**Kick-off: small tracked robot base for schools and labs**

We need an aluminium tracked robot chassis for the teaching catalogue. Schools and university labs buy it as a base for driving, mapping and control exercises, and bolt their own sensors and arms on top. We plan 2,000 a year.

**Size and mass.** Ready to run, it fits a storage space of 330 x 260 x 140 mm and weighs at most 1.6 kg, so that a pupil can lift it with one hand.

**Work.** It carries 5 kg on top, taken as a box 50 mm tall. With that load it does 0.25 m/s on a level floor, turns on the spot and climbs a 10 degree ramp. Empty, it climbs 20 degrees. It clears a 12 mm high cable cover. It reports how far each side has run, to 5 mm of travel. From across a room, one should see which end is the front.

**Supply.** The rating is 11.1 V and 23 W, and one charge lasts a 60 minute lesson at that power. It charges with the battery in place, from our existing 12.6 V, 1 A lithium charger, which has an angled 5.5 x 2.5 mm barrel plug.

**Mounting.** Users' hardware comes with M3 screws. Leave plenty of places for it, and a way up for cables.

**Surroundings.** Dry indoor floors: lino, carpet, wood. No dust or water rating is asked for. Pupils handle it daily, so edges within reach must not cut.

**Service.** A school technician with hand tools must be able to change the battery, a motor or a wheel. Tracks wear: it must be possible to take up the slack, and to replace one damaged piece of track without buying a whole one.

Processes and suppliers are open. Please come back with a layout, the load cases behind it and a frank list of what still needs testing.

**Design reasoning**

**What the load asks of the drive**

With 5 kg on board and an estimated 1.36 kg of its own, the robot weighs 62 N. I assume that track drag is 10% of weight and floor friction 0.5. Turning on the spot is then the hardest steady duty. The track lies on the floor over 20 links of 9.4 mm, or 188 mm, so the scrubbing moment is 0.5 x 62.4 x 0.188 / 4 = 1.47 N m. Over a 190 mm gauge that is 7.7 N a track. On a sprocket of 22.6 mm pitch radius it needs 0.17 N m, and drag adds 0.07: 0.24 N m a side.

The loaded 10 degree ramp needs (10.8 + 6.1) N / 2 x 0.0226 = 0.19 N m.

I choose a 25 mm gearmotor rated at 0.29 N m and 150 rpm unloaded, with 0.93 N m at stall. Two of them draw 2 x 9 V x 1.2 A = 21.6 W, which leaves 1.4 W of the 23 W. Electronics (3.3 V x 0.4 A) and lamps take 1.8 W, a miss by 0.4 W: the motors' current limit must come down.

**Length and width**

Using all 330 mm of length would put about 220 mm of track on the floor and raise the turning torque to 0.27 N m, almost the motor's rating. Using all 260 mm of width would cut the scrubbing pull only from 7.7 to 6.7 N.

The motors set the body's width. Each reaches 59.2 mm in from its side plate, encoder included. Two on one line take 118.4 of the 134 mm inside, and 15.6 mm stays between them.

**Sprockets off the floor**

Driving a rear road wheel would save an axle, but with its pitch radius of 22.6 mm on pins 3 mm above the floor, the motor's axis would lie 25.6 mm up. A 25 mm gearbox there leaves 13 mm under it, barely more than the 12 mm cable cover. The weight would also hang on the motor's shaft. So the sprocket sits at 56.5 mm, behind the last road wheel, and carries only track pull.

Three road wheels a side stand 90 mm apart, with an idler in front and a return roller above. The axles are rigid. At this speed on indoor floors I accept that the body pitches over a sill; springs would add moving arms at six wheels.

**Two side plates and what joins them**

A single folded tub has fewer pieces, but its axle holes depend on the bends: one degree of error moves the return roller, 52 mm above the floor pan, by 0.9 mm. Instead, each side is one plate with all its axle holes cut in one go. Floor pan, rear plate, grille and hood join the two through bent cheeks with clinch nuts, so their screws go in from outside.

All sheet is 2 mm 5052-H32. It bends cold at 2 mm inside radius and takes anodising. At 2,000 a year, laser and press brake need no tools of their own, and a changed hole pattern needs only a new cutting file.

The deck's top is at 121 mm. With the return roller at its highest, the track reaches 115 mm, so a load wider than the deck doesn't rub. With 49 N at mid-span between screws 116 mm apart, the bending moment is 1,420 N mm. The weakest section, between the notches at mid-span, keeps about 77 mm of sheet, which gives 28 MPa against a yield near 190. With the load on the front edge, the outer 17 mm strip alone would see 122 MPa.

**A track that can be mended**

A moulded rubber belt is quieter and grips better, but one tear scraps it. I use 70 moulded links a side, each hinged on a 1.5 mm stainless pin: tight in one link (1.485 mm hole), free in the next (1.7 mm). A stalled motor pulls 0.93 / 0.0226 = 41 N. At the weakest place, beside the slots for the sprocket's teeth, 9 mm of 1.8 mm ABS web leads to the free knuckles and sees a mean of 2.5 MPa. Its 0.9 mm offset from the pins adds 7.6 in bending; ABS yields near 40.

Guide horns straddle the 11 mm wheels. One toothed disc would fit between them, but its slots would break up the surface that the wheels run on. The sprocket has two toothed discs instead, 17 mm apart on brass posts, with the horns between them.

The return roller's screw stands in an upright slot and the idler's in a 2 mm slot. Together they take up 4.5 mm of wear and let out 6.5. The sum, 11 mm, is more than one pitch, so a worn track can lose a link and start again.

**Wheels and axles**

Each free wheel turns on one 5 x 19 x 6 ball bearing. An M5 x 45 screw clamps collar, inner ring, a 25 mm spacer and the plate in one stack. If one wheel a side takes all the weight, it carries 31 N. The idler can see more: if the track jams in reverse, 41 N pulls on either side of it, about 65 degrees apart, or 69 N together. At 26 mm from the plate, the M5 core alone would see about 280 MPa. Tightening adds 120, and the weakest class, 8.8, yields at 640.

**The sprocket's overhang**

The hub stops on the shaft's end, which lines the teeth up with the wheels. Its 10 mm neck passes between the motor screws' heads, 11.5 mm apart. At stall, 41 N acts 25.5 mm outside the gearbox's boss and bends the 4 mm shaft to 166 MPa, or 210 with its torque. The gearbox's own bush takes this pull. An outboard bearing would relieve it, but needs a bracket outside the track. I keep the overhang and set the track with 2.5 mm of sag, so that it adds little pull. The motor's maker must confirm shaft and bush for 41 N, or the bracket is needed.

**Processes at this volume**

280,000 links a year pay for a four-cavity mould, with slides from both sides for the pin holes. The 20,000 wheels are moulded too. Pins are headed from wire and knurled under the head. Spacers and collars are turned and parted in one chucking.

**Battery, board and leads**

Three 18650 cells give 11.1 V and 2.5 Ah. The pack lies on the floor pan, held by two releasable ties. The charge jack sits behind it, facing the floor. The main switch sits in the tail, where the rear plate rises above the motors. A hand reaches it there while the robot stands, 63 mm from either track; under the floor pan, the robot would have to be lifted to reach it, with fingers at risk from running tracks. The driver board, 76 x 40 mm, hangs on three spare motor holes of the left side plate. It pulses the motors to a mean of 9 V at most and winds a lasting overload down to 1.24 A. Leads from the nose run through one clip, and each job has its own kind of plug. No lead crosses a moving joint.

**Assembly and service**

Clinch nuts go into the cross plates and the side plates' flanges, and the fittings into floor pan, rear plate and grille. Each side plate gets its motor, and the left one the board. The four cross plates are screwed to the left side plate and the board is plugged in. The right side plate is laid on their cheeks, and the deck follows. Wheels, sprockets and tracks go on from outside. To change the battery, the deck comes off by four screws, since the battery's plug sits on the board, 45 mm inside the deck's rear edge. The hood comes off by four more: it is lifted 14 mm and drawn out forward, under the flanges. Once its ties and the leads' clip are open, the pack lifts out.

**Check against the brief**

- Size: met, 303 x 230 x 125 mm over switch, tracks and deck screws.
- Mass: 1.36 kg estimated, so met on paper; to be weighed.
- 5 kg payload: met on the level with the load centred anywhere on the deck, and on ramps with the load at the deck's middle. Pupils will put loads near the rear edge. On a deck 52 mm further back, that would lift the nose even on the level, so the rear edge lies 14 mm ahead of the last road wheel's axle. With a load centred on that edge, the common centre of gravity lies about 27 mm ahead of the axle and 127 mm up: this holds on the level but tips at 12 degrees, too few for a start on the ramp. A notch in each of the deck's four edges therefore marks its middle, where a load belongs on ramps. With a load centred on the front edge, the centre of gravity lies about 33 mm behind the front axle.
- Speed: met. At 0.07 N m the motor runs near 139 rpm, and at 141 mm a turn that is 0.33 m/s.
- Turning on the spot: 0.24 of 0.29 N m for the assumed friction and even floor pressure, but all 0.29 if each road wheel bears a third. So it isn't shown yet: carpet and hard floors are to be tested, and a slower gear is the remedy.
- Ramps: steady torque is met for both, with 0.19 N m loaded and 0.07 empty, of 0.29. Starting at 1.5 m/s² on the loaded ramp takes (16.9 + 9.5) N / 2 x 0.0226 = 0.30 N m, just over the rating for a moment. Grip of hard ABS on a smooth 20 degree ramp is to be tested. With a centred load, the centre of gravity lies 127 mm up and 87 mm ahead of the last road wheel's axle. I estimate that it tips back at about 34 degrees, which is to be tested, and starting at 1.5 m/s² on the 10 degree ramp acts like 18. A deck 52 mm further back would bring the centre of gravity 5 / 6.36 x 52 = 41 mm back, to 46 mm, and the load would tip at about 20 degrees, a thin margin.
- Cable cover: clearance met, with 15 mm under the side plates; the climb onto it is to be tested.
- One lesson: 27.8 Wh / 23 W = 72 minutes with a full new pack. The charging diode's drop keeps it short of full, and at 83% only the hour is left. The charge reached is to be measured; an ideal diode would lose less.
- Charger: met, through a 5.5 x 2.5 mm jack with the battery in place.
- Travel reading: met. One turn of the motor's rotor, which the encoder reads, is 141 / 75 = 1.9 mm of track.
- Front visible: two white lamps in the grille; range to be tested.
- M3 mounting and cables: met, by the deck's 3.4 mm holes, 3.2 mm slots and two windows.
- Edges: side plates broken by 0.3 mm, other sheet has no edge break in the model yet and needs one within reach; to be checked by hand.
- Hand-tool repair, single links and slack: met on paper. A motor frees its 14.5 mm shaft inward, into the 15.6 mm between the motors. A pin is punched out from its inner end, 10.5 mm from the side plate, so the track must come off first. On the left, the roller's nut ends 2 mm short of the board's edge, and a spanner's access there is to be tested.

Weak spots that stay open: the motor's bush carries the overhung pull and its life is to be tested, nothing is sealed, and there is no emergency stop and no finger guard on the tracks; the buyer must say whether schools need them. Behind the deck, the motors and the last 24 mm of the driver board lie open from above, so a dropped screw can reach them; they need a cover, which isn't drawn.

design.py (build123d, millimetres) builds the pieces and their assembly, and ends with product, the parts list, where each made piece names the folder of its shop programs. Its other words: bodies: what moves as one, the first standing still; joins: how the copies of a body hold; joints: a tree, each at 0 in the pose drawn; stops: copies that meet at the end of a range; loops: pins that close a linkage; couples: gears, screws, belts and cables; rolls: how it runs on the floor; cables: drawn only; order: each copy with the way it comes from, and how far; show: about six seconds of the product at work; along: threaded on before the wire is fixed; carries: the load of its use; yearly: how many are made in a year; spec: the ratings, loads, sizes and flows of such a product; drives: what moves each axis; tools: tool points with their payload. Part 1 of 2:

FILE: design.py
"""Tracked robot chassis: an aluminium body between two link tracks, each driven by its own gearmotor.

x runs across the body (+x is the robot's left), the nose points to -y, and y = 0 is the middle road wheel.
"""
from functools import cache
from math import acos, atan2, cos, degrees, dist, hypot, pi, radians, sin, sqrt, tan, tau

from build123d import *


# Sheet and screws
SHEET = 2
BEND_R = 2  # inside
BEND = BEND_R + SHEET  # outside
M3_HOLE = 3.4
M5_HOLE = 5.3
SLOT_W = 3.4
BODY_SCREW_L = 10
CLINCH_SHANK, CLINCH_BODY = (4.2, 0.9), (6.3, 1.5)  # M3 clinch nuts in the cross plates' cheeks and the side plates' flanges: across, high
DRILL_POINT = 0.3  # of the diameter, at 118 degrees

# Body
INNER_X = 67  # inner face of a side plate
OUTER_X = INNER_X + SHEET
WEB_X = INNER_X - BEND  # where a cross plate's bends begin
FLANGE_Z = 119  # top of the side plates
DECK_Z = FLANGE_Z + SHEET

# Axes, as (y, z)
AXLE_Z = 23.3  # a wheel's radius and the track's thickness
WHEELBASE = 180
ROAD_WHEELS = [(k * WHEELBASE / 2, AXLE_Z) for k in (-1, 0, 1)]
IDLER = (-117.5, 57.5)
SPROCKET = (125, 56.5)
ROLLER_Y, ROLLER_Z = 18, 88.5
ROLLER_SLOT = (70, 91)  # lowest and highest place of the return roller
# A new track can be let out by 6.5 and taken up by 4.5: 1.3 at the roller, 3.2 at the idler. That is more than a pitch in all, so a link comes out when both are used up.
IDLER_TRAVEL = 2  # forward, in a slot under its nut and spacer

# Side plate; corners are (y, z, radius)
FLANGE_Y = (-75, 74)
FLANGE_W = 12
TAB_W, TAB_PAST = 18, 5  # the flange widens under each deck screw, and narrows again so far past it
NOTCH_L, NOTCH_DEPTH = 9, 4  # room for nut and washer under the deck's outermost holes
EDGE_Z = 27.5  # lower edge between the axle lobes
LOBE_R, LOBE_HALF = 9.5, 24
TAIL_Y, TAIL_Z = 157, (46, 73)
SIDE_OUTLINE = [
    (-140, 67.5, LOBE_R), (-92, 12.5, LOBE_R), (LOBE_HALF - WHEELBASE / 2, EDGE_Z, 8), (-LOBE_HALF, EDGE_Z, 8), (0, 14, LOBE_R),
    (LOBE_HALF, EDGE_Z, 8), (WHEELBASE / 2 - LOBE_HALF, EDGE_Z, 8), (90, 14, LOBE_R), (TAIL_Y, TAIL_Z[0], 4), (TAIL_Y, TAIL_Z[1], 4),
    (82, 85, 4), (82, 113.5, 4), (FLANGE_Y[1], FLANGE_Z - BEND, 0),
    (FLANGE_Y[0], FLANGE_Z - BEND, 0), (-61.5, 110.5, 4), (-88.5, 91.5, 5), (-95, 91.5, 3), (-117, 67.5, 3),
]
WINDOW_Z = (53, 69.5)
WINDOW_LEAN, WINDOW_R = 6, 4.5
WINDOWS_Y = [(-51, 7), (27, 69)]  # along their upper edges
PILLAR_WINDOW = [(-22, 95, 1.5), (2, 97, 4), (24, 109, 1.5), (-4, 109, 4)]
SPARE_AXLE_RISE, SPARE_AXLE_L, SPARE_AXLE_W = 11, 10.5, 8.5  # openings over the middle and rear axles
SMALL_HOLES = [(21, 42), (77, 110)]
UPPER_MOTOR = (47.5, 95.5)  # spare place for a motor
UPPER_MOTOR_HOLE = 11
BIG_MOTOR_OFFSET, BIG_MOTOR_CIRCLE, MID_MOTOR_R, MOTOR_SIDE_HOLES = 7, 31, 13, 12  # patterns of the 37 and 33 mm motors
MOTOR_HOLE = 3.2
BRUSHED_RIM = 70  # openings with a longer rim than this take a finger, and have their edges broken like the outline

# Deck
DECK_W, DECK_Y, DECK_R = 132, (-76, 76), 3  # ends ahead of the last road wheel's axle, so that no load on it lifts the nose on the level
DECK_MARK_R = 2  # a notch in each edge marks the middle, where a load belongs on ramps
DECK_SCREWS = [(x, y) for x in (58, -58) for y in (-64, 64)]
LOCK_WASHER_D, LOCK_WASHER_BORE, LOCK_WASHER_T, LOCK_WASHER_SPLIT = 5.6, 3.1, 1, 0.2  # DIN 7980, as wide as the deck screws' heads
DECK_MID_Y = sum(DECK_Y) / 2
SERVO_WINDOW = (0, -12, 40, 22)  # x, y, width, length
SERVO_NOTCH = (45, 8)
CABLE_WINDOW = (7, 38, 27, 14)
DECK_CROSS_SLOTS = [(-24.5, -71, 41), (24.5, -71, 41), (4, -55, 30), (-4, 5, 80), (-31, 20, 20), (-4, 51, 80)]  # x, y, length; the last keeps a web from the holes
DECK_LONG_SLOTS = [(-18.5, -35), (1, -35), (28, -35), (41, 6.5), (32, 19), (0, 19), (-15, 19), (-19.5, 39)]
DECK_SLOT_L, DECK_SLOT_W = 13, 3.2
BRACKET_HOLES = [(57.5, 32), (53, 39.5), (53, 55.5), (34.5, 32.5), (39, 40), (39, 56.5), (34, 63.5)]  # in each quarter, from the middle
DECK_HOLES = [(45.5, -22), (-29, -26), (-14, -61), (15.5, -46.5)]

# Hood
HOOD_Z = 90
HOOD_Y = (-99, -31.5)
HOOD_CORNER = 5
HOOD_CHEEK = 15
HOOD_SCREWS = [(-73, 80), (-41.5, 80)]
HOOD_SLOT_ROWS, HOOD_SLOT_X = (-80, -47.5), (8, 55)
HOOD_LIP_SLOTS_Y, HOOD_LIP_SLOTS_X = -93, [(-58, -26), (-19, 19), (26, 58)]

# Grille, about the line through its lamps
GRILLE_AT, GRILLE_LEAN = (-106, 74.5), 39
GRILLE_HALF = 14
GRILLE_CHIN, GRILLE_CHIN_X = 7, 45
GRILLE_BROW, GRILLE_BROW_X = 3, 40
GRILLE_SLOTS = [(-7.5, 77), (0, 86), (7.5, 77)]  # height, length
LAMP_X = 53
GRILLE_SCREW_GAP = 14
CHEEK_DEPTH, CHEEK_SCREW_DEPTH = 15, 10  # the ends of grille, floor pan and rear plate

# Floor pan
FLOOR_Z = 36  # underside
FLOOR_Y = (-104, -44)
FLOOR_SCREWS = [(y, FLOOR_Z + CHEEK_SCREW_DEPTH) for y in (-88, -60)]
FLOOR_SLOT_ROWS, FLOOR_SLOT_X = (-93.5, -51.5), (5, 53)
FLOOR_HOLE_X, FLOOR_HOLE_Y, FLOOR_HOLE_D = 43.5, -65, 16  # the battery's strap passes here
FLOOR_CHEEK_LEAN = 7
SHELF_HALF, SHELF_Y = 40, 12  # the pan runs on under the battery, and carries the charge jack behind it
JACK_X, JACK_Y = 20, -4  # it faces the floor, and ends above the side plates' lower edges
TIE_SLOT_L = 8  # close before and behind the battery

# Rear plate, flush with the tail
REAR_Z, REAR_HALF = sum(TAIL_Z) / 2, (TAIL_Z[1] - TAIL_Z[0]) / 2
REAR_SLOT_L, REAR_SLOT_W = 68, 4
REAR_SCREW_GAP = 12
SWITCH_Z, TONGUE_HALF, TONGUE_H = 88, 17, 30  # the plate rises in the middle, and carries the main switch above the motors

# Track
TRACK_X = 95
PITCH = 9.4
LINKS, GROUND_LINKS = 70, 20
LIFT_PAST, LIFT_R = 6, 12  # a link leaves the floor so far past the outer road wheel's axle, and its pins rise on this radius
HINGE_RANGE = (-20, 50)  # how far two links fold, outward and inward
LINK_W = 40
KNUCKLE_R = 1.8
HINGE_W = 31
KNUCKLES_FREE = [(-12, -7), (-2.3, 2.3), (7, 12)]  # across the link; the grouser's knuckles fill the rest
KNUCKLE_PLAY, KNUCKLE_ROOM = 0.2, 0.25
GROUSER_H, GROUSER_Y, GROUSER_DRAFT = 3, (-0.9, 2), 0.3
CHEVRONS_X, CHEVRON_W, CHEVRON_DEPTH, CHEVRON_ANGLE = (4.6, 13.6), 1, 0.3, 30
RIBS = [((1.2, 3.4), (1.4, 2.3)), ((6.2, 8.1), (7, 8.1)), ((10.9, 12.8), (10.9, 12))]  # across the link: at the grouser, at the free knuckle
RIB_H, SCOOP_R, SCOOP_AT = 2.9, 5, (6.2, 5.9)
WING_T, WING_GAP = 1.3, 1.3
TOOTH_WINDOW = 2.8
HORN_X, HORN_H, HORN_ROOT, HORN_TIP = 6.8, 5, (1.8, 4.2), (1.2, 2.4)
PIN_D, PIN_HEAD_D, PIN_HEAD_H, PIN_CHAMFER = 1.5, 2, 0.6, 0.2
PIN_TIGHT, PIN_FREE, PIN_KNURL_L = PIN_D - 0.015, 1.7, 3  # a knurl under the head bites into the outer knuckle
FREE_HOLE_Y = PITCH - (PIN_FREE - PIN_D) / 2  # the pin bears on the hole's far wall, so that a taut track has the sprocket's pitch

# Free wheels
WHEEL_D, WHEEL_W = 37, 11
BEARING_BORE, BEARING_D, BEARING_W, BEARING_RING = 5, 19, 6, 9.4  # 635-2Z
SEAT_D, BEAD_D, BEARING_SUNK = BEARING_D - 0.1, BEARING_D - 0.3, 0.5  # moulded to size; the bearing is pressed in past a bead
SEAT_DRAFT = 0.5
SHOULDER_D, WHEEL_BORE = 17.2, 9.5  # the shoulder bears on the outer ring only, and the spacer passes through the back
WHEEL_HUB_D, RIM_BORE = 23, 32.8
POCKETS, SPOKE_W, POCKET_R, WHEEL_BACK = 6, 1.8, 2, 2
POCKET_FLOOR_R = 1
DRAFT = 1
WHEEL_FACE_X = TRACK_X + WHEEL_W / 2
SPACER_D, SPACER_FOOT_D, SPACER_FOOT_H = 8.5, 11, 1.5
BEARING_X = WHEEL_FACE_X - BEARING_SUNK - BEARING_W
SPACER_L = BEARING_X - OUTER_X
COLLAR_D, COLLAR_L = 9, 2.5  # under each axle screw's head; it bears on the inner ring only
AXLE_HEAD_X, AXLE_L = BEARING_X + BEARING_W + COLLAR_L, 45
EDGE_BREAK = 0.3

# Sprocket
TEETH = 15
PITCH_R = PITCH / 2 / sin(pi / TEETH)
ROOT_R, TIP_R = PITCH_R - KNUCKLE_R - 0.03, 24.5
TOOTH_ROOT, TOOTH_TIP = 4.8, 2
POSTS, POST_R, POST_L, POST_AF = 3, 12, 17, 4.7
DISC_X = (POST_L + SHEET) / 2  # middle of each disc, from the middle of the track
DISC_WINDOW_R, DISC_WINDOW_CHORD, DISC_WINDOW_CORNER = 17.5, 9.5, 1.5
DISC_OUT_X = TRACK_X + POST_L / 2  # inner face of the outer disc
HUB_D, HUB_X = 12, 70.5
HUB_NECK_D, HUB_NECK_L = 10, 2.5  # runs between the motor screws' heads
HUB_BODY_L = DISC_OUT_X - HUB_X
SPIGOT_D, SPIGOT_AF, SPIGOT_L, DISC_PLAY = 7.5, 6, 1.8, 0.2
SET_SCREW_AT = 6.5
SHAFT_PILOT_D, REAMER_SHORT = 3.8, 0.2  # drilled with a flat floor; the reamer stops short of it, beside the shaft's chamfer
CENTRE_SCREW_L, WASHER_T = 10, 0.8
M4_TAP_DRILL, CENTRE_THREAD_L, CENTRE_PILOT_L = 3.3, 10.5, 13

# Gearmotor, 25 mm: two M3 at 17, a 4 mm shaft with a flat
GEARBOX_D, GEARBOX_L, CAN_D, CAN_L = 25, 21, 24.4, 31
BOSS_D, BOSS_H, MOTOR_SCREW_GAP, MOTOR_THREAD_L = 7, 2.5, 17, 3
SHAFT_D, SHAFT_FLAT, SHAFT_L, SHAFT_FLAT_L = 4, 3.5, 14.5, 9
SHAFT_PLAY, SHAFT_INSIDE, END_FLOAT = 0.03, 8, 0.2
SHAFT_BORE_L = INNER_X + SHAFT_L - HUB_X  # pushed home, the hub stops on the shaft's end with the teeth in line with the wheels
ROTOR_SHAFT_D, ARMATURE_D, ARMATURE_L, MAGNET_D, MAGNET_T = 2, 17, 18, 14, 3
ENCODER_D, ENCODER_GAP, ENCODER_T, ENCODER_SOCKET_R = 24, 1.5, 1.2, 7.6
ENCODER_Z = -GEARBOX_L - CAN_L - ENCODER_GAP - ENCODER_T  # the face that carries the Hall sensors
MOTOR_TAB, MOTOR_TAB_R = (2.4, 0.5, 3), 9.2  # the brushes' terminals stand through the encoder board
MOTOR_RPM, RATED_NM, STALL_NM = 150, 0.29, 0.93
MOTOR_RATIO = 75

# Lamp: an LED in a plated holder with an M12 x 1 barrel
LAMP_THREAD, LAMP_BARREL_L, LAMP_NUT_AF, LAMP_NUT_T = 12, 11, 14, 2
BEZEL_D, BEZEL_H, BEZEL_MOUTH, LED_D = 14, 5.5, 12, 8
LED_DEPTH, LED_FLANGE = 4, (9.2, 2)

# Main switch
SWITCH_HOLE, SWITCH_BEZEL, SWITCH_LIP, SWITCH_DEPTH = 20, 23, 2, 14
SWITCH_TAB, SWITCH_TAB_X, ROCKER_D, ROCKER_TILT = (0.8, 4.8, 8), 3.5, 16.6, 10
FLAG, FLAG_BARREL = (3, 7, 8), 8  # push-on receptacle

# Charge jack, for the angled 5.5 x 2.5 barrel plug of a 12.6 V, 1 A lithium charger, centre plus
JACK_PIN = 2.45  # centre pin
JACK_MOUTH = 6.3  # opening for the plug
JACK_FLANGE = 13.8  # flange diameter
JACK_FLANGE_H = 2  # flange height
JACK_NECK = 12  # major diameter of the neck's thread
JACK_FLATS = 11  # across the neck's two flats
JACK_LEN = 14  # neck length behind the panel's front
JACK_DEEP = 10  # depth that the plug enters
JACK_PANEL = 2  # panel thickness as drawn
JACK_NUT = 14  # nut, across flats
JACK_NUT_H = 4.3  # nut height
JACK_TAGS = [[0, 0], [0, -4], [0, 4]]  # solder tags, as [x, y]: centre pin, sleeve, switch
JACK_TAG = [2.2, 0.4, 4.5]  # tag: width, thickness, length

# Battery: three 18650 cells side by side in a sleeve, with a strap across the body and a tie along it
BATTERY, BATTERY_Y, CELL_R, BATTERY_R = (72, 56, 19), -55, 9, 2
STRAP_W, STRAP_T, TIE_HEAD, PAD_T = 4.8, 1.2, (4.5, 7.5, 7), 1.5

# Clip for the leads from the nose, inside the left side plate
CLIP_AT, CLIP_BASE, CLIP_WINDOW, CLIP_WALL = (-16, 44), (14, 14, 1.5), (6, 5), 1.2

# Driver board, on the left side plate's spare motor holes; its x points forward and its y up
BOARD_L, BOARD_W, BOARD_T, BOARD_R = 76, 40, 1.6, 2
BOARD_AT = (62.5, 90)
STANDOFF_L = 10
POST_SCREW_L, BOARD_SCREW_L = 6, 6
CONNECTORS = {  # poles, pitch, hole, depth, height, width; each job has its own kind, so that no plug fits another's socket
    "supply": (2, 5, 1.8, 5.2, 10.7, 10.2),  # XT30
    "switch": (3, 3.96, 1.7, 8.5, 9.5, 11.8),  # JST VH
    "power": (2, 3.96, 1.7, 8.5, 9.5, 7.9),  # JST VH
    "charge": (2, 2.5, 1, 5.8, 7, 7.4),  # JST XH
    "encoder": (4, 2, 0.75, 4.5, 6, 9.9),  # JST PH
    "lamp": (2, 2, 0.75, 4.5, 6, 5.9),  # JST PH
    "motor": (6, 2, 0, 4.5, 6, 13.9),  # JST PH
}
SOCKET_WALL, SOCKET_FLOOR, PLUG_PROUD = 0.6, 1.5, 2.5
SOCKETS = {  # kind, and the middle of the row of pins
    "battery": ("supply", 31.5, 14), "switch": ("switch", 11.5, 14), "right motor": ("power", 24.5, -14), "left motor": ("power", -13, -14),
    "right encoder": ("encoder", 0, -10), "left encoder": ("encoder", 0, -16), "left lamp": ("lamp", 33.5, -10), "right lamp": ("lamp", 33.5, -16),
    "charge": ("charge", 32.5, 7),
}

UP = (Align.CENTER, Align.CENTER, Align.MIN)
DOWN = (Align.CENTER, Align.CENTER, Align.MAX)
SIDES = {"left": 1, "right": -1}


# ---------------------------------------------------------------- the track's path

def around(centre, radius, angle):
    return centre[0] + radius * cos(angle), centre[1] + radius * sin(angle)


def track_line(sag):
    """The line of the pins from the end of the ground run, over sprocket, roller and idler, and along the floor again. Both upper runs hang by sag."""
    wrap = hypot(WHEEL_D / 2 + KNUCKLE_R, PITCH / 2)  # a link's flat back touches a wheel midway between its pins
    rear, front = [((k * (WHEELBASE / 2 + LIFT_PAST), GROUND_Z + LIFT_R), LIFT_R) for k in (1, -1)]
    wheels = [rear, (SPROCKET, PITCH_R), ((ROLLER_Y, ROLLER_Z), wrap), (IDLER, wrap), front]
    turns = [radians(-90)]
    for (a, ra), (b, rb) in zip(wheels, wheels[1:]):
        normal = atan2(b[1] - a[1], b[0] - a[0]) - acos((ra - rb) / dist(a, b))
        turns.append(turns[-1] + (normal - turns[-1]) % tau)
    turns.append(radians(270))
    shares = [k / 60 for k in range(61)]
    arcs = [[around(centre, r, a + (b - a) * t) for t in shares] for (centre, r), a, b in zip(wheels, turns, turns[1:])]
    for arc, following in zip(arcs[1:3], arcs[2:4]):
        (y0, z0), (y1, z1) = arc[-1], following[0]
        arc += [(y0 + (y1 - y0) * t, z0 + (z1 - z0) * t - sag * sin(pi * t) ** 2) for t in shares[1:-1]]
    return [point for arc in arcs for point in arc] + [(0, GROUND_Z)]


def pins_along(line, count):
    """So many pins after the line's first point, each one pitch from the last."""
    pins, k = [line[0]], 1
    for _ in range(count):
        while dist(line[k], pins[-1]) < PITCH:
            k += 1
        (y0, z0), (y1, z1), run = line[k - 1], line[k], dist(line[k - 1], line[k])
        uy, uz, py, pz = (y1 - y0) / run, (z1 - z0) / run, pins[-1][0] - y0, pins[-1][1] - z0
        step = py * uy + pz * uz + sqrt(PITCH**2 - (py * uz - pz * uy) ** 2)
        pins.append((y0 + step * uy, z0 + step * uz))
    return pins


@cache
def track_pins(share):
    """All pins from the front of the ground run, when the track has moved on by that share of a pitch. The upper runs sag until the loop closes."""
    first, low, high = ((share - GROUND_LINKS / 2) * PITCH, GROUND_Z), 0, PITCH
    for _ in range(30):
        sag = (low + high) / 2
        *pins, last = pins_along([first, *track_line(sag)], LINKS)
        low, high = (sag, high) if last[0] > first[0] else (low, sag)
    return pins


def link_angles(pins):
    return [degrees(atan2(b[1] - a[1], b[0] - a[0])) for a, b in zip(pins, pins[1:] + pins[:1])]


def hinge_folds(pitches):
    """How far the track is folded at each pin, when it has moved on by so many pitches."""
    whole, share = divmod(pitches, 1)
    angles = link_angles(track_pins(share))
    folds = [(angles[k] - angles[k - 1] + 180) % 360 - 180 for k in range(LINKS)]
    return folds[int(whole):] + folds[:int(whole)]


GROUND_Z = AXLE_Z - WHEEL_D / 2 - KNUCKLE_R  # of the pins in the ground run
PINS, FOLDS = track_pins(0), hinge_folds(0)
FREE_WHEELS = dict(zip(("front road wheel", "middle road wheel", "rear road wheel", "idler", "return roller"), (*ROAD_WHEELS, IDLER, (ROLLER_Y, ROLLER_Z))))
SEATED_PIN = max(PINS)
TOOTH_PHASE = degrees(atan2(SEATED_PIN[1] - SPROCKET[1], SEATED_PIN[0] - SPROCKET[0])) + 180  # a tooth faces each gap, as their number is odd
GRILLE_SCREWS = [around(around(GRILLE_AT, CHEEK_SCREW_DEPTH, -radians(GRILLE_LEAN)), k * GRILLE_SCREW_GAP / 2, radians(90 - GRILLE_LEAN)) for k in (-1, 1)]
REAR_SCREWS = [(TAIL_Y - CHEEK_SCREW_DEPTH, REAR_Z + k * REAR_SCREW_GAP / 2) for k in (-1, 1)]
SIDE_SCREWS = FLOOR_SCREWS + REAR_SCREWS + GRILLE_SCREWS + HOOD_SCREWS
STANDOFFS = [around((UPPER_MOTOR[0], UPPER_MOTOR[1] - BIG_MOTOR_OFFSET), r, radians(a)) for r, a in ((BIG_MOTOR_CIRCLE / 2, 0), (BIG_MOTOR_CIRCLE / 2, 180), (MID_MOTOR_R, -90))]
BOARD_HOLES = [(BOARD_AT[0] - y, z - BOARD_AT[1]) for y, z in STANDOFFS]


# ---------------------------------------------------------------- sheet pieces

def rounded(corners):
    """A polygon of (u, v, radius) corners."""
    with BuildSketch() as outline:
        with BuildLine():
            Polyline([corner[:2] for corner in corners], close=True)
        make_face()
        for u, v, radius in corners:
            if radius:
                fillet(outline.vertices().sort_by_distance((u, v, 0))[0], radius)
    return outline.sketch


def both_sides(half):
    """The corners of a symmetric outline from those of its +x half."""
    return half + [(-u, v, radius) for u, v, radius in reversed(half) if u]


def holes(places, d):
    with BuildSketch() as circles:
        with Locations(*places):
            Circle(d / 2)
    return circles.sketch


def cross_slots(spans, rows, width=SLOT_W):
    with BuildSketch() as slots:
        for x0, x1 in spans:
            with Locations(*[((x0 + x1) / 2, y) for y in rows]):
                SlotOverall(x1 - x0, width)
    return slots.sketch


def pair(span):
    return [(-span[1], -span[0]), span]


def motor_pattern(shaft, toward):
    """Screw holes for the 25, 33 and 37 mm motors; the larger ones lie off their shaft, toward that angle."""
    way = radians(toward)
    middle = around(shaft, BIG_MOTOR_OFFSET, way)
    return (
        [around(middle, BIG_MOTOR_CIRCLE / 2, way + radians(30 + 60 * k)) for k in range(6)]
        + [around(shaft, k * MOTOR_SCREW_GAP / 2, way) for k in (-1, 1)]
        + [around(shaft, k * MOTOR_SIDE_HOLES, way + pi / 2) for k in (-1, 1)]
        + [around(middle, MID_MOTOR_R, way)]
    )


@cache
def side_web():
    """The upright part of a side plate, in (y, z)."""
    low, high = WINDOW_Z
    with BuildSketch() as web:
        add(rounded(SIDE_OUTLINE))
        for y0, y1 in WINDOWS_Y:
            add(rounded([(y0 + WINDOW_LEAN, low, WINDOW_R), (y1 + WINDOW_LEAN, low, WINDOW_R), (y1, high, WINDOW_R), (y0, high, WINDOW_R)]), mode=Mode.SUBTRACT)
        add(rounded(PILLAR_WINDOW), mode=Mode.SUBTRACT)
        add(holes(ROAD_WHEELS, M5_HOLE), mode=Mode.SUBTRACT)
        with Locations((IDLER[0] - IDLER_TRAVEL / 2, IDLER[1])):
            SlotCenterToCenter(IDLER_TRAVEL, M5_HOLE, mode=Mode.SUBTRACT)
        with Locations((ROLLER_Y, sum(ROLLER_SLOT) / 2)):
            SlotCenterToCenter(ROLLER_SLOT[1] - ROLLER_SLOT[0], M5_HOLE, rotation=90, mode=Mode.SUBTRACT)
        with Locations(*[(y, z + SPARE_AXLE_RISE) for y, z in ROAD_WHEELS[1:]]):
            SlotOverall(SPARE_AXLE_L, SPARE_AXLE_W, mode=Mode.SUBTRACT)
        add(holes([SPROCKET], BOSS_D + 0.2), mode=Mode.SUBTRACT)
        add(holes([UPPER_MOTOR], UPPER_MOTOR_HOLE), mode=Mode.SUBTRACT)
        add(holes(motor_pattern(SPROCKET, 180) + motor_pattern(UPPER_MOTOR, -90), MOTOR_HOLE), mode=Mode.SUBTRACT)
        add(holes(SIDE_SCREWS + SMALL_HOLES, M3_HOLE), mode=Mode.SUBTRACT)
    return web.sketch


@cache
def side_flange():
    """The top flange, in (y, distance from the plate's outer face)."""
    y0, y1 = FLANGE_Y
    front, rear = DECK_SCREWS[0][1] + TAB_PAST, DECK_SCREWS[1][1] - TAB_PAST
    with BuildSketch() as flange:
        add(rounded([(y0, BEND, 0), (y1, BEND, 0), (y1, TAB_W, 2), (rear, TAB_W, 2), (rear, FLANGE_W, 2), (front, FLANGE_W, 2), (front, TAB_W, 2), (y0, TAB_W, 2)]))
        with Locations(*[(DECK_MID_Y + k * BRACKET_HOLES[0][1], FLANGE_W) for k in (-1, 1)]):
            RectangleRounded(NOTCH_L, 2 * NOTCH_DEPTH, 2, mode=Mode.SUBTRACT)
        add(holes([(y, OUTER_X - x) for x, y in DECK_SCREWS if x > 0], CLINCH_SHANK[0]), mode=Mode.SUBTRACT)
    return flange.sketch


def bend_section(x, z, y):
    """The section at y of a square bend whose outer faces meet at (x, z)."""
    with BuildSketch(Plane.XZ.offset(-y)) as section:
        with Locations((x - BEND, z - BEND)):
            Circle(BEND)
            Circle(BEND_R, mode=Mode.SUBTRACT)
            Rectangle(BEND, BEND, align=Align.MIN, mode=Mode.INTERSECT)
    return section.sketch


def brushed_sheet(sketch, root):
    """A sheet under z = 0 with its outline and windows broken on both faces, but for the edge at y = root, where the bend begins."""
    with BuildPart() as sheet:
        extrude(sketch, SHEET, dir=(0, 0, -1))
        faces = sheet.faces().filter_by(Plane.XY)
        rims = [wire for face in faces for wire in face.wires() if wire.length > BRUSHED_RIM]
        chamfer([edge for wire in rims for edge in wire.edges() if abs(edge.center().Y - root) > 0.01], EDGE_BREAK)
    return sheet.part


@cache
def make_left_side_plate():
    with BuildPart() as plate:
        add(Plane.YZ * brushed_sheet(side_web(), FLANGE_Z - BEND))
        extrude(bend_section(0, FLANGE_Z, FLANGE_Y[0]), FLANGE_Y[1] - FLANGE_Y[0], dir=(0, 1, 0))
        add(Plane((0, 0, FLANGE_Z), x_dir=(0, 1, 0), z_dir=(0, 0, 1)) * brushed_sheet(side_flange(), BEND))
    return plate.part


def make_right_side_plate():
    with BuildPart() as plate:
        mirror(make_left_side_plate(), about=Plane.YZ)
    return plate.part


def deck_sketch():
    with BuildSketch() as deck:
        with Locations((0, DECK_MID_Y)):
            RectangleRounded(DECK_W, DECK_Y[1] - DECK_Y[0], DECK_R)
        with Locations(*[(k * DECK_W / 2, DECK_MID_Y) for k in (-1, 1)], *[(0, y) for y in DECK_Y]):
            Circle(DECK_MARK_R, mode=Mode.SUBTRACT)
        with Locations(SERVO_WINDOW[:2]):
            RectangleRounded(*SERVO_WINDOW[2:], 3, mode=Mode.SUBTRACT)
            RectangleRounded(*SERVO_NOTCH, 1.5, mode=Mode.SUBTRACT)
        with Locations(CABLE_WINDOW[:2]):
            RectangleRounded(*CABLE_WINDOW[2:], 3, mode=Mode.SUBTRACT)
        for x, y, length in DECK_CROSS_SLOTS:
            with Locations((x, y)):
                SlotOverall(length, DECK_SLOT_W, mode=Mode.SUBTRACT)
        with Locations(*DECK_LONG_SLOTS):
            SlotOverall(DECK_SLOT_L, DECK_SLOT_W, rotation=90, mode=Mode.SUBTRACT)
        brackets = [(i * x, DECK_MID_Y + j * y) for x, y in BRACKET_HOLES for i in (-1, 1) for j in (-1, 1)]
        add(holes(DECK_SCREWS + DECK_HOLES + brackets, M3_HOLE), mode=Mode.SUBTRACT)
    return deck.sketch


def make_deck():
    with BuildPart() as deck:
        extrude(deck_sketch(), SHEET, dir=(0, 0, 1))
    return deck.part


def cross_plate(web, cheek):
    """A web under z = 0 with a cheek bent down at each end; the cheek's sketch is in (y, z)."""
    root = cheek.edges().sort_by(Axis.Y)[-1].bounding_box()
    with BuildPart() as plate:
        extrude(bend_section(INNER_X, 0, root.min.X), root.size.X, dir=(0, 1, 0))
        extrude(Plane.YZ.offset(INNER_X) * cheek, SHEET, dir=(-1, 0, 0))
        mirror(about=Plane.YZ)
        extrude(web, SHEET, dir=(0, 0, -1))
    return plate.part


def cheek_sketch(y0, y1, depth, screws, lean=0):
    with BuildSketch() as cheek:
        add(rounded([(y0, -BEND, 0), (y0 + lean, -depth, 3), (y1, -depth, 3), (y1, -BEND, 0)]))
        add(holes(screws, CLINCH_SHANK[0]), mode=Mode.SUBTRACT)
    return cheek.sketch


def short_cheek(half, screw_gap):
    return cheek_sketch(-half, half, CHEEK_DEPTH, [(k * screw_gap / 2, -CHEEK_SCREW_DEPTH) for k in (-1, 1)])


def hood_sketches():
    y0, y1 = HOOD_Y
    with BuildSketch() as web:
        add(rounded(both_sides([(WEB_X - HOOD_CORNER, y0, 2), (WEB_X, y0 + HOOD_CORNER, 0), (WEB_X, y1, 0)])))
        add(cross_slots(pair(HOOD_SLOT_X), HOOD_SLOT_ROWS, DECK_SLOT_W), mode=Mode.SUBTRACT)
        add(cross_slots(HOOD_LIP_SLOTS_X, [HOOD_LIP_SLOTS_Y], DECK_SLOT_W), mode=Mode.SUBTRACT)
    return web.sketch, cheek_sketch(y0 + HOOD_CORNER, y1, HOOD_CHEEK, [(y, z - HOOD_Z) for y, z in HOOD_SCREWS], lean=HOOD_CHEEK - BEND + 1)


def grille_sketches():
    with BuildSketch() as web:
        add(rounded(both_sides([
            (0, -GRILLE_HALF - GRILLE_CHIN, 10), (GRILLE_CHIN_X, -GRILLE_HALF, 10), (WEB_X, -GRILLE_HALF, 0), (WEB_X, GRILLE_HALF, 0),
            (GRILLE_BROW_X, GRILLE_HALF, 2), (GRILLE_BROW_X - GRILLE_BROW, GRILLE_HALF + GRILLE_BROW, 2),
        ])))
        for height, length in GRILLE_SLOTS:
            add(cross_slots([(-length / 2, length / 2)], [height], DECK_SLOT_W), mode=Mode.SUBTRACT)
        add(holes([(-LAMP_X, 0), (LAMP_X, 0)], LAMP_THREAD + 0.2), mode=Mode.SUBTRACT)
    return web.sketch, short_cheek(GRILLE_HALF, GRILLE_SCREW_GAP)


def floor_pan_sketches():
    y0, y1 = FLOOR_Y
    with BuildSketch() as web:
        add(rounded(both_sides([(WEB_X, y0, 0), (WEB_X, y1, 0), (SHELF_HALF, y1, 3), (SHELF_HALF, SHELF_Y, 3)])))
        add(cross_slots([(-TIE_SLOT_L / 2, TIE_SLOT_L / 2)], [BATTERY_Y + k * (BATTERY[1] + SLOT_W) / 2 for k in (-1, 1)]), mode=Mode.SUBTRACT)
        add(cross_slots(pair(FLOOR_SLOT_X), FLOOR_SLOT_ROWS), mode=Mode.SUBTRACT)
        add(holes([(k * FLOOR_HOLE_X, FLOOR_HOLE_Y) for k in (-1, 1)], FLOOR_HOLE_D), mode=Mode.SUBTRACT)
        with Locations((JACK_X, JACK_Y)):
            add(jack_hole(), mode=Mode.SUBTRACT)
    return web.sketch, cheek_sketch(y0, y1, CHEEK_DEPTH, [(y, FLOOR_Z - z) for y, z in FLOOR_SCREWS], lean=FLOOR_CHEEK_LEAN)


def rear_plate_sketches():
    with BuildSketch() as web:
        add(rounded(both_sides([  # its y points down
            (TONGUE_HALF, -REAR_HALF - TONGUE_H, 6), (TONGUE_HALF, -REAR_HALF, 4), (WEB_X, -REAR_HALF, 0), (WEB_X, REAR_HALF, 0),
        ])))
        SlotOverall(REAR_SLOT_L, REAR_SLOT_W, mode=Mode.SUBTRACT)
        add(holes([(0, REAR_Z - SWITCH_Z)], SWITCH_HOLE), mode=Mode.SUBTRACT)
    return web.sketch, short_cheek(REAR_HALF, REAR_SCREW_GAP)


def jack_hole():
    """Its flats keep the charge jack from turning."""
    with BuildSketch() as hole:
        Circle((JACK_NECK + 0.2) / 2)
        Rectangle(2 * JACK_NECK, JACK_FLATS + 0.2, mode=Mode.INTERSECT)
    return hole.sketch


def make_hood():
    return cross_plate(*hood_sketches())


def make_grille():
    return cross_plate(*grille_sketches())


def make_floor_pan():
    return cross_plate(*floor_pan_sketches())


def make_rear_plate():
    return cross_plate(*rear_plate_sketches())


# ---------------------------------------------------------------- track

def make_track_link():
    """x across the track; the tight hinge at y = 0 under the grouser, the free one at y = PITCH; the tread faces +z."""
    room = KNUCKLE_R + KNUCKLE_ROOM
    back, front = GROUSER_Y
    with BuildPart() as link:
        with BuildSketch():  # ribs, which widen toward the grouser
            for (a0, a1), (b0, b1) in RIBS:
                Polygon((a0, 0), (a1, 0), (a1, room), (b1, PITCH - room), (b1, PITCH), (b0, PITCH), (b0, PITCH - room), (a0, room), align=None)
            mirror(about=Plane.YZ)
        extrude(amount=RIB_H)
        with BuildSketch(Plane.YZ):  # their hollow back
            with Locations(SCOOP_AT):
                Circle(SCOOP_R)
            Polygon((PITCH - room, KNUCKLE_R - 0.7), (PITCH, KNUCKLE_R - 0.7), (PITCH, RIB_H), (PITCH - room, RIB_H), align=None)
        extrude(amount=HINGE_W / 2, both=True, mode=Mode.SUBTRACT)
        with BuildSketch(Plane.XY.offset(-KNUCKLE_R)):  # web, with a window for each row of teeth
            Rectangle(HINGE_W, PITCH - room, align=(Align.CENTER, Align.MIN))
            for x0, x1 in KNUCKLES_FREE:
                with Locations((x0, 0)):
                    Rectangle(x1 - x0, PITCH, align=Align.MIN)
            with Locations((-DISC_X, 0), (DISC_X, 0)):
                Rectangle(TOOTH_WINDOW, PITCH, align=(Align.CENTER, Align.MIN), mode=Mode.SUBTRACT)
        extrude(amount=KNUCKLE_R)
        with BuildSketch(Plane.YZ):  # tight knuckles and grouser
            Circle(KNUCKLE_R)
            Polygon((back, 0), (front, 0), (front - GROUSER_DRAFT, GROUSER_H), (back + GROUSER_DRAFT, GROUSER_H), align=None)
        extrude(amount=HINGE_W / 2, both=True)
        for x0, x1 in KNUCKLES_FREE:
            with Locations(((x0 + x1) / 2, 0, 0)):  # room for the next link, under the grouser
                Box(x1 - x0 + 2 * KNUCKLE_PLAY, 2 * room, 2 * room, mode=Mode.SUBTRACT)
            with Locations(((x0 + x1) / 2, PITCH, 0)):
                Cylinder(KNUCKLE_R, x1 - x0, rotation=(0, 90, 0))
        with BuildSketch() as wings:
            with Locations(*[(k * (LINK_W + HINGE_W) / 4, PITCH / 2) for k in (-1, 1)]):
                Rectangle((LINK_W - HINGE_W) / 2, PITCH - 2 * WING_GAP)
            corners = wings.vertices().group_by(Axis.X)
            chamfer(corners[0] + corners[-1], 0.6)
        extrude(amount=-WING_T)
        for x in (-HORN_X, HORN_X):  # guide horns
            for z, size in ((-KNUCKLE_R, HORN_ROOT), (-KNUCKLE_R - HORN_H, HORN_TIP)):
                with BuildSketch(Plane.XY.offset(z)):
                    with Locations((x, PITCH / 2)):
                        Rectangle(*size)
            loft(ruled=True)
        for k in (-1, 1):
            with Locations(*[(k * x, (back + front) / 2, GROUSER_H) for x in CHEVRONS_X]):
                Box(CHEVRON_W, 5, 2 * CHEVRON_DEPTH, rotation=(0, 0, k * CHEVRON_ANGLE), mode=Mode.SUBTRACT)
        for y, d in ((0, PIN_TIGHT), (FREE_HOLE_Y, PIN_FREE)):
            with Locations((0, y, 0)):
                Cylinder(d / 2, HINGE_W, rotation=(0, 90, 0), mode=Mode.SUBTRACT)
    return link.part


def make_track_pin():
    with BuildPart() as pin:
        Cylinder(PIN_D / 2, HINGE_W, align=DOWN)
        Cylinder(PIN_HEAD_D / 2, PIN_HEAD_H, align=UP)
        chamfer(pin.edges().group_by(Axis.Z)[0] + pin.edges().group_by(Axis.Z)[-1], PIN_CHAMFER)
    return pin.part


# ---------------------------------------------------------------- free wheels

def make_wheel():
    """The outer face lies on z = 0. The bearing goes in from there, and the back is closed round the spacer."""
    lean = tan(radians(DRAFT))
    rim, hub, seat, bead, shoulder, bore = (d / 2 for d in (WHEEL_D, WHEEL_HUB_D, SEAT_D, BEAD_D, SHOULDER_D, WHEEL_BORE))
    floor, back, mouth = -BEARING_SUNK - BEARING_W, WHEEL_BACK - WHEEL_W, seat + BEARING_W * tan(radians(SEAT_DRAFT))
    with BuildPart() as wheel:
        with BuildSketch(Plane.XZ) as section:
            Polygon(
                (bead + EDGE_BREAK, 0), (bead, -EDGE_BREAK), (bead, -BEARING_SUNK), (mouth, bead - mouth - BEARING_SUNK), (seat, floor), (shoulder, floor),
                (shoulder - lean * (floor - back), back), (bore, back), (bore - lean * WHEEL_BACK, -WHEEL_W),
                (rim - lean * WHEEL_W / 2, -WHEEL_W), (rim, -WHEEL_W / 2), (rim - lean * WHEEL_W / 2, 0), align=None,
            )
            fillet([v for v in section.vertices() if v.X > RIM_BORE / 2 and abs(v.Y + WHEEL_W / 2) > 1], 0.5)
            fillet(section.vertices().sort_by_distance((shoulder, back, 0))[0], 0.5)
        revolve(axis=Axis.Z)
        with BuildSketch() as pockets:
            Circle(RIM_BORE / 2)
            Circle(hub, mode=Mode.SUBTRACT)
            with PolarLocations(RIM_BORE / 4, POCKETS):
                Rectangle(RIM_BORE / 2 + 1, SPOKE_W, mode=Mode.SUBTRACT)
            fillet(pockets.vertices(), POCKET_R)
        extrude(amount=back, taper=DRAFT, mode=Mode.SUBTRACT)
        fillet(wheel.edges(Select.LAST).group_by(Axis.Z)[0], POCKET_FLOOR_R)
    return wheel.part


def make_spacer():
    with BuildPart() as spacer:
        Cylinder(SPACER_D / 2, SPACER_L, align=UP)
        Cylinder(SPACER_FOOT_D / 2, SPACER_FOOT_H, align=UP)
        chamfer(spacer.edges().group_by(Axis.Z)[-1], EDGE_BREAK)
        Hole(M5_HOLE / 2)
    return spacer.part


def make_axle_collar():
    with BuildPart() as collar:
        Cylinder(COLLAR_D / 2, COLLAR_L, align=UP)
        chamfer(collar.edges().group_by(Axis.Z)[-1], EDGE_BREAK)
        Hole(M5_HOLE / 2)
    return collar.part


def make_bearing_inner_ring():
    with BuildPart() as ring:
        Cylinder(BEARING_RING / 2, BEARING_W, align=UP)
        Hole(BEARING_BORE / 2 + 0.01)
    return ring.part


def make_bearing_outer_ring():
    with BuildPart() as ring:
        Cylinder(BEARING_D / 2, BEARING_W, align=UP)
        chamfer(ring.edges().filter_by(GeomType.CIRCLE), EDGE_BREAK)
        with Locations((0, 0, 0), (0, 0, BEARING_W)):
            Cylinder(BEARING_D / 2 - 1.5, 0.8, mode=Mode.SUBTRACT)  # the shields lie back
        Hole(BEARING_RING / 2 + 0.05)
    return ring.part


# ---------------------------------------------------------------- sprocket

def disc_sketch(keyed):
    """A tooth and a post lie on +x. The outer disc is keyed to the hub's spigot; the inner one slips over the hub."""
    foot = sqrt(ROOT_R**2 - TOOTH_ROOT**2 / 4)
    with BuildSketch() as window:
        Circle(DISC_WINDOW_R)
        with Locations((-DISC_WINDOW_CHORD, 0)):
            Rectangle(DISC_WINDOW_R, 2 * DISC_WINDOW_R, align=(Align.MAX, Align.CENTER), mode=Mode.INTERSECT)
        fillet([v for v in window.vertices() if abs(v.Y) > 1], DISC_WINDOW_CORNER)
    with BuildSketch() as bore:
        Circle(((SPIGOT_D if keyed else HUB_D) + DISC_PLAY) / 2)
        if keyed:
            Rectangle(2 * SPIGOT_D, SPIGOT_AF + DISC_PLAY, mode=Mode.INTERSECT)
    with BuildSketch() as disc:
        Circle(ROOT_R)
        with PolarLocations(0, TEETH):
            add(rounded([(foot, -TOOTH_ROOT / 2, 0), (TIP_R, -TOOTH_TIP / 2, 0.6), (TIP_R, TOOTH_TIP / 2, 0.6), (foot, TOOTH_ROOT / 2, 0)]))
        with PolarLocations(0, POSTS):
            add(window.sketch, mode=Mode.SUBTRACT)
        with PolarLocations(POST_R, POSTS):
            Circle(MOTOR_HOLE / 2, mode=Mode.SUBTRACT)
        add(bore.sketch, mode=Mode.SUBTRACT)
    return disc.sketch


def make_outer_disc():
    with BuildPart() as disc:
        extrude(disc_sketch(keyed=True), SHEET, dir=(0, 0, 1))
    return disc.part


def make_inner_disc():
    with BuildPart() as disc:
        extrude(disc_sketch(keyed=False), SHEET, dir=(0, 0, 1))
    return disc.part


def drilled(d, depth):
    """The room that a drill leaves above z = 0."""
    with BuildPart() as room:
        with BuildSketch(Plane.XZ):
            Polygon((0, 0), (d / 2, 0), (d / 2, depth), (0, depth + DRILL_POINT * d), align=None)
        revolve(axis=Axis.Z)
    return room.part


def make_hub():
    """The motor's end lies on z = 0; the set screw comes from +y."""
    with BuildPart() as hub:
        Cylinder(HUB_NECK_D / 2, HUB_NECK_L, align=UP)
        with Locations((0, 0, HUB_NECK_L)):
            Cylinder(HUB_D / 2, HUB_BODY_L - HUB_NECK_L, align=UP)
        chamfer(hub.edges().group_by(Axis.Z)[0] + hub.edges().filter_by(GeomType.CIRCLE).group_by(SortBy.RADIUS)[-1], EDGE_BREAK)
        with Locations((0, 0, HUB_BODY_L)):
            Cylinder(SPIGOT_D / 2, SPIGOT_L, align=UP)
        chamfer(hub.edges().group_by(Axis.Z)[-1], EDGE_BREAK)
        with Locations(*[(0, k * (SPIGOT_AF + SPIGOT_D) / 2, HUB_BODY_L) for k in (-1, 1)]):
            Box(SPIGOT_D, SPIGOT_D, SPIGOT_L, align=UP, mode=Mode.SUBTRACT)  # flats
        Cylinder(SHAFT_PILOT_D / 2, SHAFT_BORE_L, align=UP, mode=Mode.SUBTRACT)
        Cylinder(SHAFT_D / 2, SHAFT_BORE_L - REAMER_SHORT, align=UP, mode=Mode.SUBTRACT)  # H7, for the gearmotor's 4 mm shaft
        Cone(SHAFT_D / 2 + EDGE_BREAK, SHAFT_D / 2 - EDGE_BREAK, 2 * EDGE_BREAK, align=UP, mode=Mode.SUBTRACT)
        with Locations((0, 0, HUB_BODY_L + SPIGOT_L)):
            Hole(2, CENTRE_THREAD_L)  # M4
            add(drilled(M4_TAP_DRILL, CENTRE_PILOT_L), rotation=(180, 0, 0), mode=Mode.SUBTRACT)
        with Locations(Location((0, 0, SET_SCREW_AT), (-90, 0, 0))):
            Cylinder(1.5, HUB_D, align=UP, mode=Mode.SUBTRACT)  # M3
    return hub.part


def standoff(length):
    with BuildPart() as post:
        with BuildSketch():
            RegularPolygon(POST_AF / 2, 6, major_radius=False, rotation=30)
        extrude(amount=length)
        Hole(1.5)
    return post.part


def make_sprocket_post():
    return standoff(POST_L)


# ---------------------------------------------------------------- gearmotor: its face lies on z = 0, the shaft points to +z

def make_gearbox():
    with BuildPart() as gearbox:
        Cylinder(GEARBOX_D / 2, GEARBOX_L, align=DOWN)
        chamfer(gearbox.edges().filter_by(GeomType.CIRCLE), EDGE_BREAK)
        Cylinder(BOSS_D / 2, BOSS_H, align=UP)
        with Locations((0, 0, BOSS_H)):
            Hole(SHAFT_D / 2, BOSS_H + SHAFT_INSIDE + END_FLOAT / 2)
        Hole(ROTOR_SHAFT_D / 2 + 0.05)
        with Locations((-MOTOR_SCREW_GAP / 2, 0, 0), (MOTOR_SCREW_GAP / 2, 0, 0)):
            Hole(1.5, MOTOR_THREAD_L + 1)
    return gearbox.part


def make_motor_can():
    with BuildPart() as can:
        with Locations((0, 0, -GEARBOX_L)):
            Cylinder(CAN_D / 2, CAN_L, align=DOWN)
        fillet(can.edges().group_by(Axis.Z)[0], 1)
        with Locations((0, 0, -GEARBOX_L - CAN_L)):
            Cylinder(3.2, ENCODER_GAP, align=DOWN)  # rear bearing
            with Locations((0, -MOTOR_TAB_R, 0), (0, MOTOR_TAB_R, 0)):
                Box(*MOTOR_TAB[:2], ENCODER_GAP + ENCODER_T + MOTOR_TAB[2], align=DOWN)
        with Locations((0, 0, -GEARBOX_L - CAN_L / 2)):
            Cylinder(ARMATURE_D / 2 + 0.4, ARMATURE_L + 0.4, mode=Mode.SUBTRACT)  # between the magnets
        Hole(ROTOR_SHAFT_D / 2 + 0.03)
    return can.part


def make_motor_rotor():
    end = ENCODER_Z - 1.5
    with BuildPart() as rotor:
        with Locations((0, 0, end)):
            Cylinder(ROTOR_SHAFT_D / 2, -end - SHAFT_INSIDE - END_FLOAT, align=UP)
            Cylinder(MAGNET_D / 2, MAGNET_T, align=DOWN)  # the encoder's magnet
        with Locations((0, 0, -GEARBOX_L - CAN_L / 2)):
            Cylinder(ARMATURE_D / 2, ARMATURE_L)
    return rotor.part


def make_encoder_board():
    with BuildPart() as board:
        with BuildSketch(Plane.XY.offset(ENCODER_Z)):
            Circle(ENCODER_D / 2)
            Rectangle(ENCODER_SOCKET_R + CONNECTORS["motor"][4], connector_width("motor"), align=(Align.MAX, Align.CENTER))
            Circle(ROTOR_SHAFT_D, mode=Mode.SUBTRACT)
            with Locations((0, -MOTOR_TAB_R), (0, MOTOR_TAB_R)):
                Rectangle(*MOTOR_TAB[:2], mode=Mode.SUBTRACT)
        extrude(amount=ENCODER_T)
        with Locations((0, 0, ENCODER_Z)):
            with PolarLocations(MAGNET_D / 2 + 1.5, 2, -45, 180):
                Box(1.5, 4, 4.5, align=DOWN)  # Hall sensors, a quarter turn apart
    return board.part

def make_motor_shaft():
    with BuildPart() as shaft:
        with Locations((0, 0, -SHAFT_INSIDE)):
            Cylinder((SHAFT_D - SHAFT_PLAY) / 2, SHAFT_INSIDE + SHAFT_L, align=UP)
        chamfer(shaft.edges().group_by(Axis.Z)[-1], EDGE_BREAK)
        with Locations((0, SHAFT_FLAT - SHAFT_D / 2, SHAFT_L)):
            Box(SHAFT_D, SHAFT_D, SHAFT_FLAT_L, align=(Align.CENTER, Align.MIN, Align.MAX), mode=Mode.SUBTRACT)
    return shaft.part


# ---------------------------------------------------------------- lamp: the panel's face lies on z = 0

def make_lamp_holder():
    with BuildPart() as holder:
        Cylinder(BEZEL_D / 2, BEZEL_H, align=UP)
        chamfer(holder.edges().group_by(Axis.Z)[-1], EDGE_BREAK)
        Cylinder(LAMP_THREAD / 2, LAMP_BARREL_L, align=DOWN)
        with Locations((0, 0, 1)):
            Cone(LED_D / 2, BEZEL_MOUTH / 2, BEZEL_H - 1, align=UP, mode=Mode.SUBTRACT)  # reflector
            Cylinder(LED_D / 2, 1 + LED_DEPTH, align=DOWN, mode=Mode.SUBTRACT)
        with Locations((0, 0, -LED_DEPTH)):
            Cylinder(LED_FLANGE[0] / 2, LED_FLANGE[1], align=UP, mode=Mode.SUBTRACT)
    return holder.part


def make_lamp_led():
    with BuildPart() as led:
        with Locations((0, 0, -LED_DEPTH)):
            Cylinder(LED_D / 2, LED_DEPTH + BEZEL_H - 0.5, align=UP)
            Cylinder(LED_FLANGE[0] / 2, LED_FLANGE[1], align=UP)
        fillet(led.edges().group_by(Axis.Z)[-1], LED_D / 2 - 0.5)
    return led.part


def make_lamp_nut():
    return nut(LAMP_THREAD, LAMP_NUT_AF, LAMP_NUT_T)


# ---------------------------------------------------------------- electrics

def connector_width(kind):
    return CONNECTORS[kind][5]


def connector_pins(kind):
    poles, pitch = CONNECTORS[kind][:2]
    return [(k - (poles - 1) / 2) * pitch for k in range(poles)]


def plug_section(kind):
    """The mouth of a socket, with its keyway."""
    depth = CONNECTORS[kind][3]
    with BuildSketch(Plane.XY.offset(SOCKET_FLOOR)) as section:
        Rectangle(connector_width(kind) - 2 * SOCKET_WALL, depth - 2 * SOCKET_WALL)
        Rectangle(1.5, depth / 2, align=(Align.CENTER, Align.MIN))
    return section.sketch


def socket(kind):
    hole, depth, height = CONNECTORS[kind][2:5]
    with BuildPart() as shell:
        Box(connector_width(kind), depth, height, align=UP)
        extrude(plug_section(kind), height, mode=Mode.SUBTRACT)
        if hole:
            with Locations(*[(x, 0, 0) for x in connector_pins(kind)]):
                Cylinder(hole / 2 - 0.05, BOARD_T + 1.5, align=DOWN)
    return shell.part


def plug(kind):
    depth, height = CONNECTORS[kind][3:5]
    with BuildPart() as housing:
        extrude(plug_section(kind), height - SOCKET_FLOOR)
        with Locations((0, 0, height)):
            Box(connector_width(kind), depth, PLUG_PROUD, align=UP)
    return housing.part


def make_driver_board():
    with BuildPart() as board:
        with BuildSketch():
            RectangleRounded(BOARD_L, BOARD_W, BOARD_R)
            add(holes(BOARD_HOLES, MOTOR_HOLE), mode=Mode.SUBTRACT)
            for kind, x, y in SOCKETS.values():
                add(holes([(x + u, y) for u in connector_pins(kind)], CONNECTORS[kind][2]), mode=Mode.SUBTRACT)
        extrude(amount=BOARD_T)
    return board.part


def make_battery():
    with BuildPart() as pack:
        Box(*BATTERY, align=UP)
        fillet(pack.edges().filter_by(Axis.X), CELL_R)
        ends = pack.edges().group_by(Axis.X)
        fillet(ends[0] + ends[-1], BATTERY_R)
    return pack.part


def make_battery_pad():
    with BuildPart() as pad:
        with BuildSketch():
            RectangleRounded(BATTERY[0], BATTERY[1] - CELL_R, BATTERY_R)
        extrude(amount=PAD_T)
    return pad.part


def make_battery_strap():
    """A cable tie round battery and floor pan; z = 0 is the pan's underside."""
    half, height = BATTERY[0] / 2, SHEET + PAD_T + BATTERY[2]
    with BuildPart() as tie:
        with BuildSketch(Plane.XZ):
            add(rounded(both_sides([(half + STRAP_T, -STRAP_T, STRAP_T), (half + STRAP_T, height + STRAP_T, BATTERY_R + STRAP_T)])))
            add(rounded(both_sides([(half, 0, 0), (half, height, BATTERY_R)])), mode=Mode.SUBTRACT)
        extrude(amount=STRAP_W / 2, both=True)
        with Locations((half + STRAP_T, 0, height / 2)):
            Box(*TIE_HEAD, align=(Align.MIN, Align.CENTER, Align.CENTER))
    return tie.part


def make_battery_tie():
    """A second tie, over the strap and down through the pan's slots: its legs stop the pack fore and aft. Its x runs along the body."""
    half, height, strap = BATTERY[1] / 2, SHEET + PAD_T + BATTERY[2], FLOOR_HOLE_Y - BATTERY_Y
    near, far = strap - STRAP_W / 2, strap + STRAP_W / 2
    with BuildPart() as tie:
        with BuildSketch(Plane.XZ):
            inside = rounded([
                (-half, 0, 0), (near, -STRAP_T, 0), (far, -STRAP_T, 0), (half, 0, 0),
                (half, height, CELL_R - 1), (far, height + STRAP_T, 0), (near, height + STRAP_T, 0), (-half, height, CELL_R - 1),
            ])
            offset(inside, STRAP_T)
            add(inside, mode=Mode.SUBTRACT)
        extrude(amount=STRAP_W / 2, both=True)
        with Locations((half + STRAP_T / 2, 0, height / 2)):
            Box(*TIE_HEAD, align=(Align.MIN, Align.CENTER, Align.CENTER))
    return tie.part


def make_jack_body():
    with BuildPart() as body:
        Cylinder(JACK_NECK / 2, JACK_LEN, align=(Align.CENTER, Align.CENTER, Align.MAX))
        Box(JACK_NECK, JACK_FLATS, 2 * JACK_LEN, mode=Mode.INTERSECT)  # two flats keep it from turning
        Cylinder(JACK_FLANGE / 2, JACK_FLANGE_H, align=(Align.CENTER, Align.CENTER, Align.MIN))
        chamfer(body.edges().group_by(Axis.Z)[-1], 0.5)
        with Locations((0, 0, JACK_FLANGE_H)):
            Cylinder(JACK_MOUTH / 2, JACK_DEEP, align=(Align.CENTER, Align.CENTER, Align.MAX), mode=Mode.SUBTRACT)
    return body.part


def make_jack_metal():
    wide, thick, long = JACK_TAG
    with BuildPart() as metal:
        with Locations((0, 0, JACK_FLANGE_H - JACK_DEEP)):
            Cylinder(JACK_PIN / 2, JACK_DEEP - 1, align=(Align.CENTER, Align.CENTER, Align.MIN))
        fillet(metal.edges().group_by(Axis.Z)[-1], 0.3 * JACK_PIN)
        for x, y in JACK_TAGS:
            with Locations((x, y, -JACK_LEN - long / 2)):
                Box(wide, thick, long)
            with Locations(Location((x, y, -JACK_LEN - 0.65 * long), (90, 0, 0))):
                Cylinder(0.28 * wide, 2, mode=Mode.SUBTRACT)  # wire eye
    return metal.part


def make_jack_nut():
    with BuildPart() as nut:
        with BuildSketch(Plane.XY.offset(-JACK_PANEL)):
            RegularPolygon(JACK_NUT / 2, 6, major_radius=False, rotation=30)
            Circle(JACK_NECK / 2 + 0.02, mode=Mode.SUBTRACT)
        extrude(amount=-JACK_NUT_H)
    return nut.part


def make_cable_clip():
    """Its adhesive face lies on z = 0; the leads run along x."""
    width, height = CLIP_WINDOW
    with BuildPart() as clip:
        Box(*CLIP_BASE, align=UP)
        with BuildSketch(Plane.YZ):
            with Locations((0, CLIP_BASE[2] + height / 2)):
                RectangleRounded(width + 2 * CLIP_WALL, height + 2 * CLIP_WALL, CLIP_WALL)
                Rectangle(width, height, mode=Mode.SUBTRACT)
                Rectangle(0.8, height, align=(Align.CENTER, Align.MIN), mode=Mode.SUBTRACT)
        extrude(amount=CLIP_BASE[0] / 4, both=True)
    return clip.part


def make_switch_body():
    r = SWITCH_HOLE / 2 - 0.15
    with BuildPart() as body:
        Cylinder(SWITCH_BEZEL / 2, SWITCH_LIP, align=UP)
        fillet(body.edges().group_by(Axis.Z)[-1], SWITCH_LIP / 2)
        Cylinder(r, SWITCH_DEPTH, align=DOWN)
        with BuildSketch(Plane.XZ):  # sprung wings
            Polygon((r - 1, -SHEET), (r - 1, 1 - SWITCH_DEPTH), (r - 0.2, 1 - SWITCH_DEPTH), (r + 0.6, -SHEET), align=None)
            mirror(about=Plane.YZ)
        extrude(amount=1.5, both=True)
        Sphere(ROCKER_D / 2 + 0.05, mode=Mode.SUBTRACT)
        with Locations(*[(k * SWITCH_TAB_X, 0, -SWITCH_DEPTH) for k in (-1, 1)]):
            Box(*SWITCH_TAB, align=DOWN)
    return body.part


def make_switch_receptacle():
    """A flag receptacle for a 4.8 x 0.8 tab; its mouth lies on z = 0, and its lead leaves toward -y."""
    with BuildPart() as flag:
        Box(*FLAG, align=DOWN)
        with Locations(Location((0, 0, -FLAG[2] / 2), (90, 0, 0))):
            Cylinder(FLAG[0] / 2 - 0.1, FLAG_BARREL, align=UP)
        Box(*SWITCH_TAB[:2], SWITCH_TAB[2] - 1, align=DOWN, mode=Mode.SUBTRACT)
    return flag.part


def make_switch_rocker():
    with BuildPart() as rocker:
        Sphere(ROCKER_D / 2)
        with BuildSketch(Plane.YZ):
            Polygon((-ROCKER_D, SWITCH_LIP), (0, SWITCH_LIP), around((0, SWITCH_LIP), ROCKER_D, radians(2 * ROCKER_TILT)), (0, 2 * ROCKER_D), align=None)
        extrude(amount=ROCKER_D, both=True, mode=Mode.SUBTRACT)
    return rocker.part


# ---------------------------------------------------------------- standard fasteners

def cap_screw(d, length):
    """ISO 4762."""
    head, key = {3: (5.5, 2.5), 4: (7, 3), 5: (8.5, 4)}[d]
    with BuildPart() as screw:
        Cylinder(head / 2, d, align=UP)
        Cylinder(d / 2, length, align=DOWN)
        chamfer(screw.edges().group_by(Axis.Z)[0] + screw.edges().group_by(Axis.Z)[-1], d / 10)
        with BuildSketch(Plane.XY.offset(d)):
            RegularPolygon(key / 2, 6, major_radius=False)
        extrude(amount=-0.55 * d, mode=Mode.SUBTRACT)
    return screw.part


def nut(d, across, height, collar=0):
    """A hexagon nut; with a collar, ISO 7040."""
    with BuildPart() as body:
        Cylinder(0.58 * across, height, align=UP)
        chamfer(body.edges().filter_by(GeomType.CIRCLE), 0.06 * across)
        with BuildSketch():
            RegularPolygon(across / 2, 6, major_radius=False)
        extrude(amount=height, mode=Mode.INTERSECT)
        if collar:
            Cylinder(0.47 * across, height + collar, align=UP)
            fillet(body.edges().group_by(Axis.Z)[-1], 0.6)
        Hole(d / 2)
    return body.part
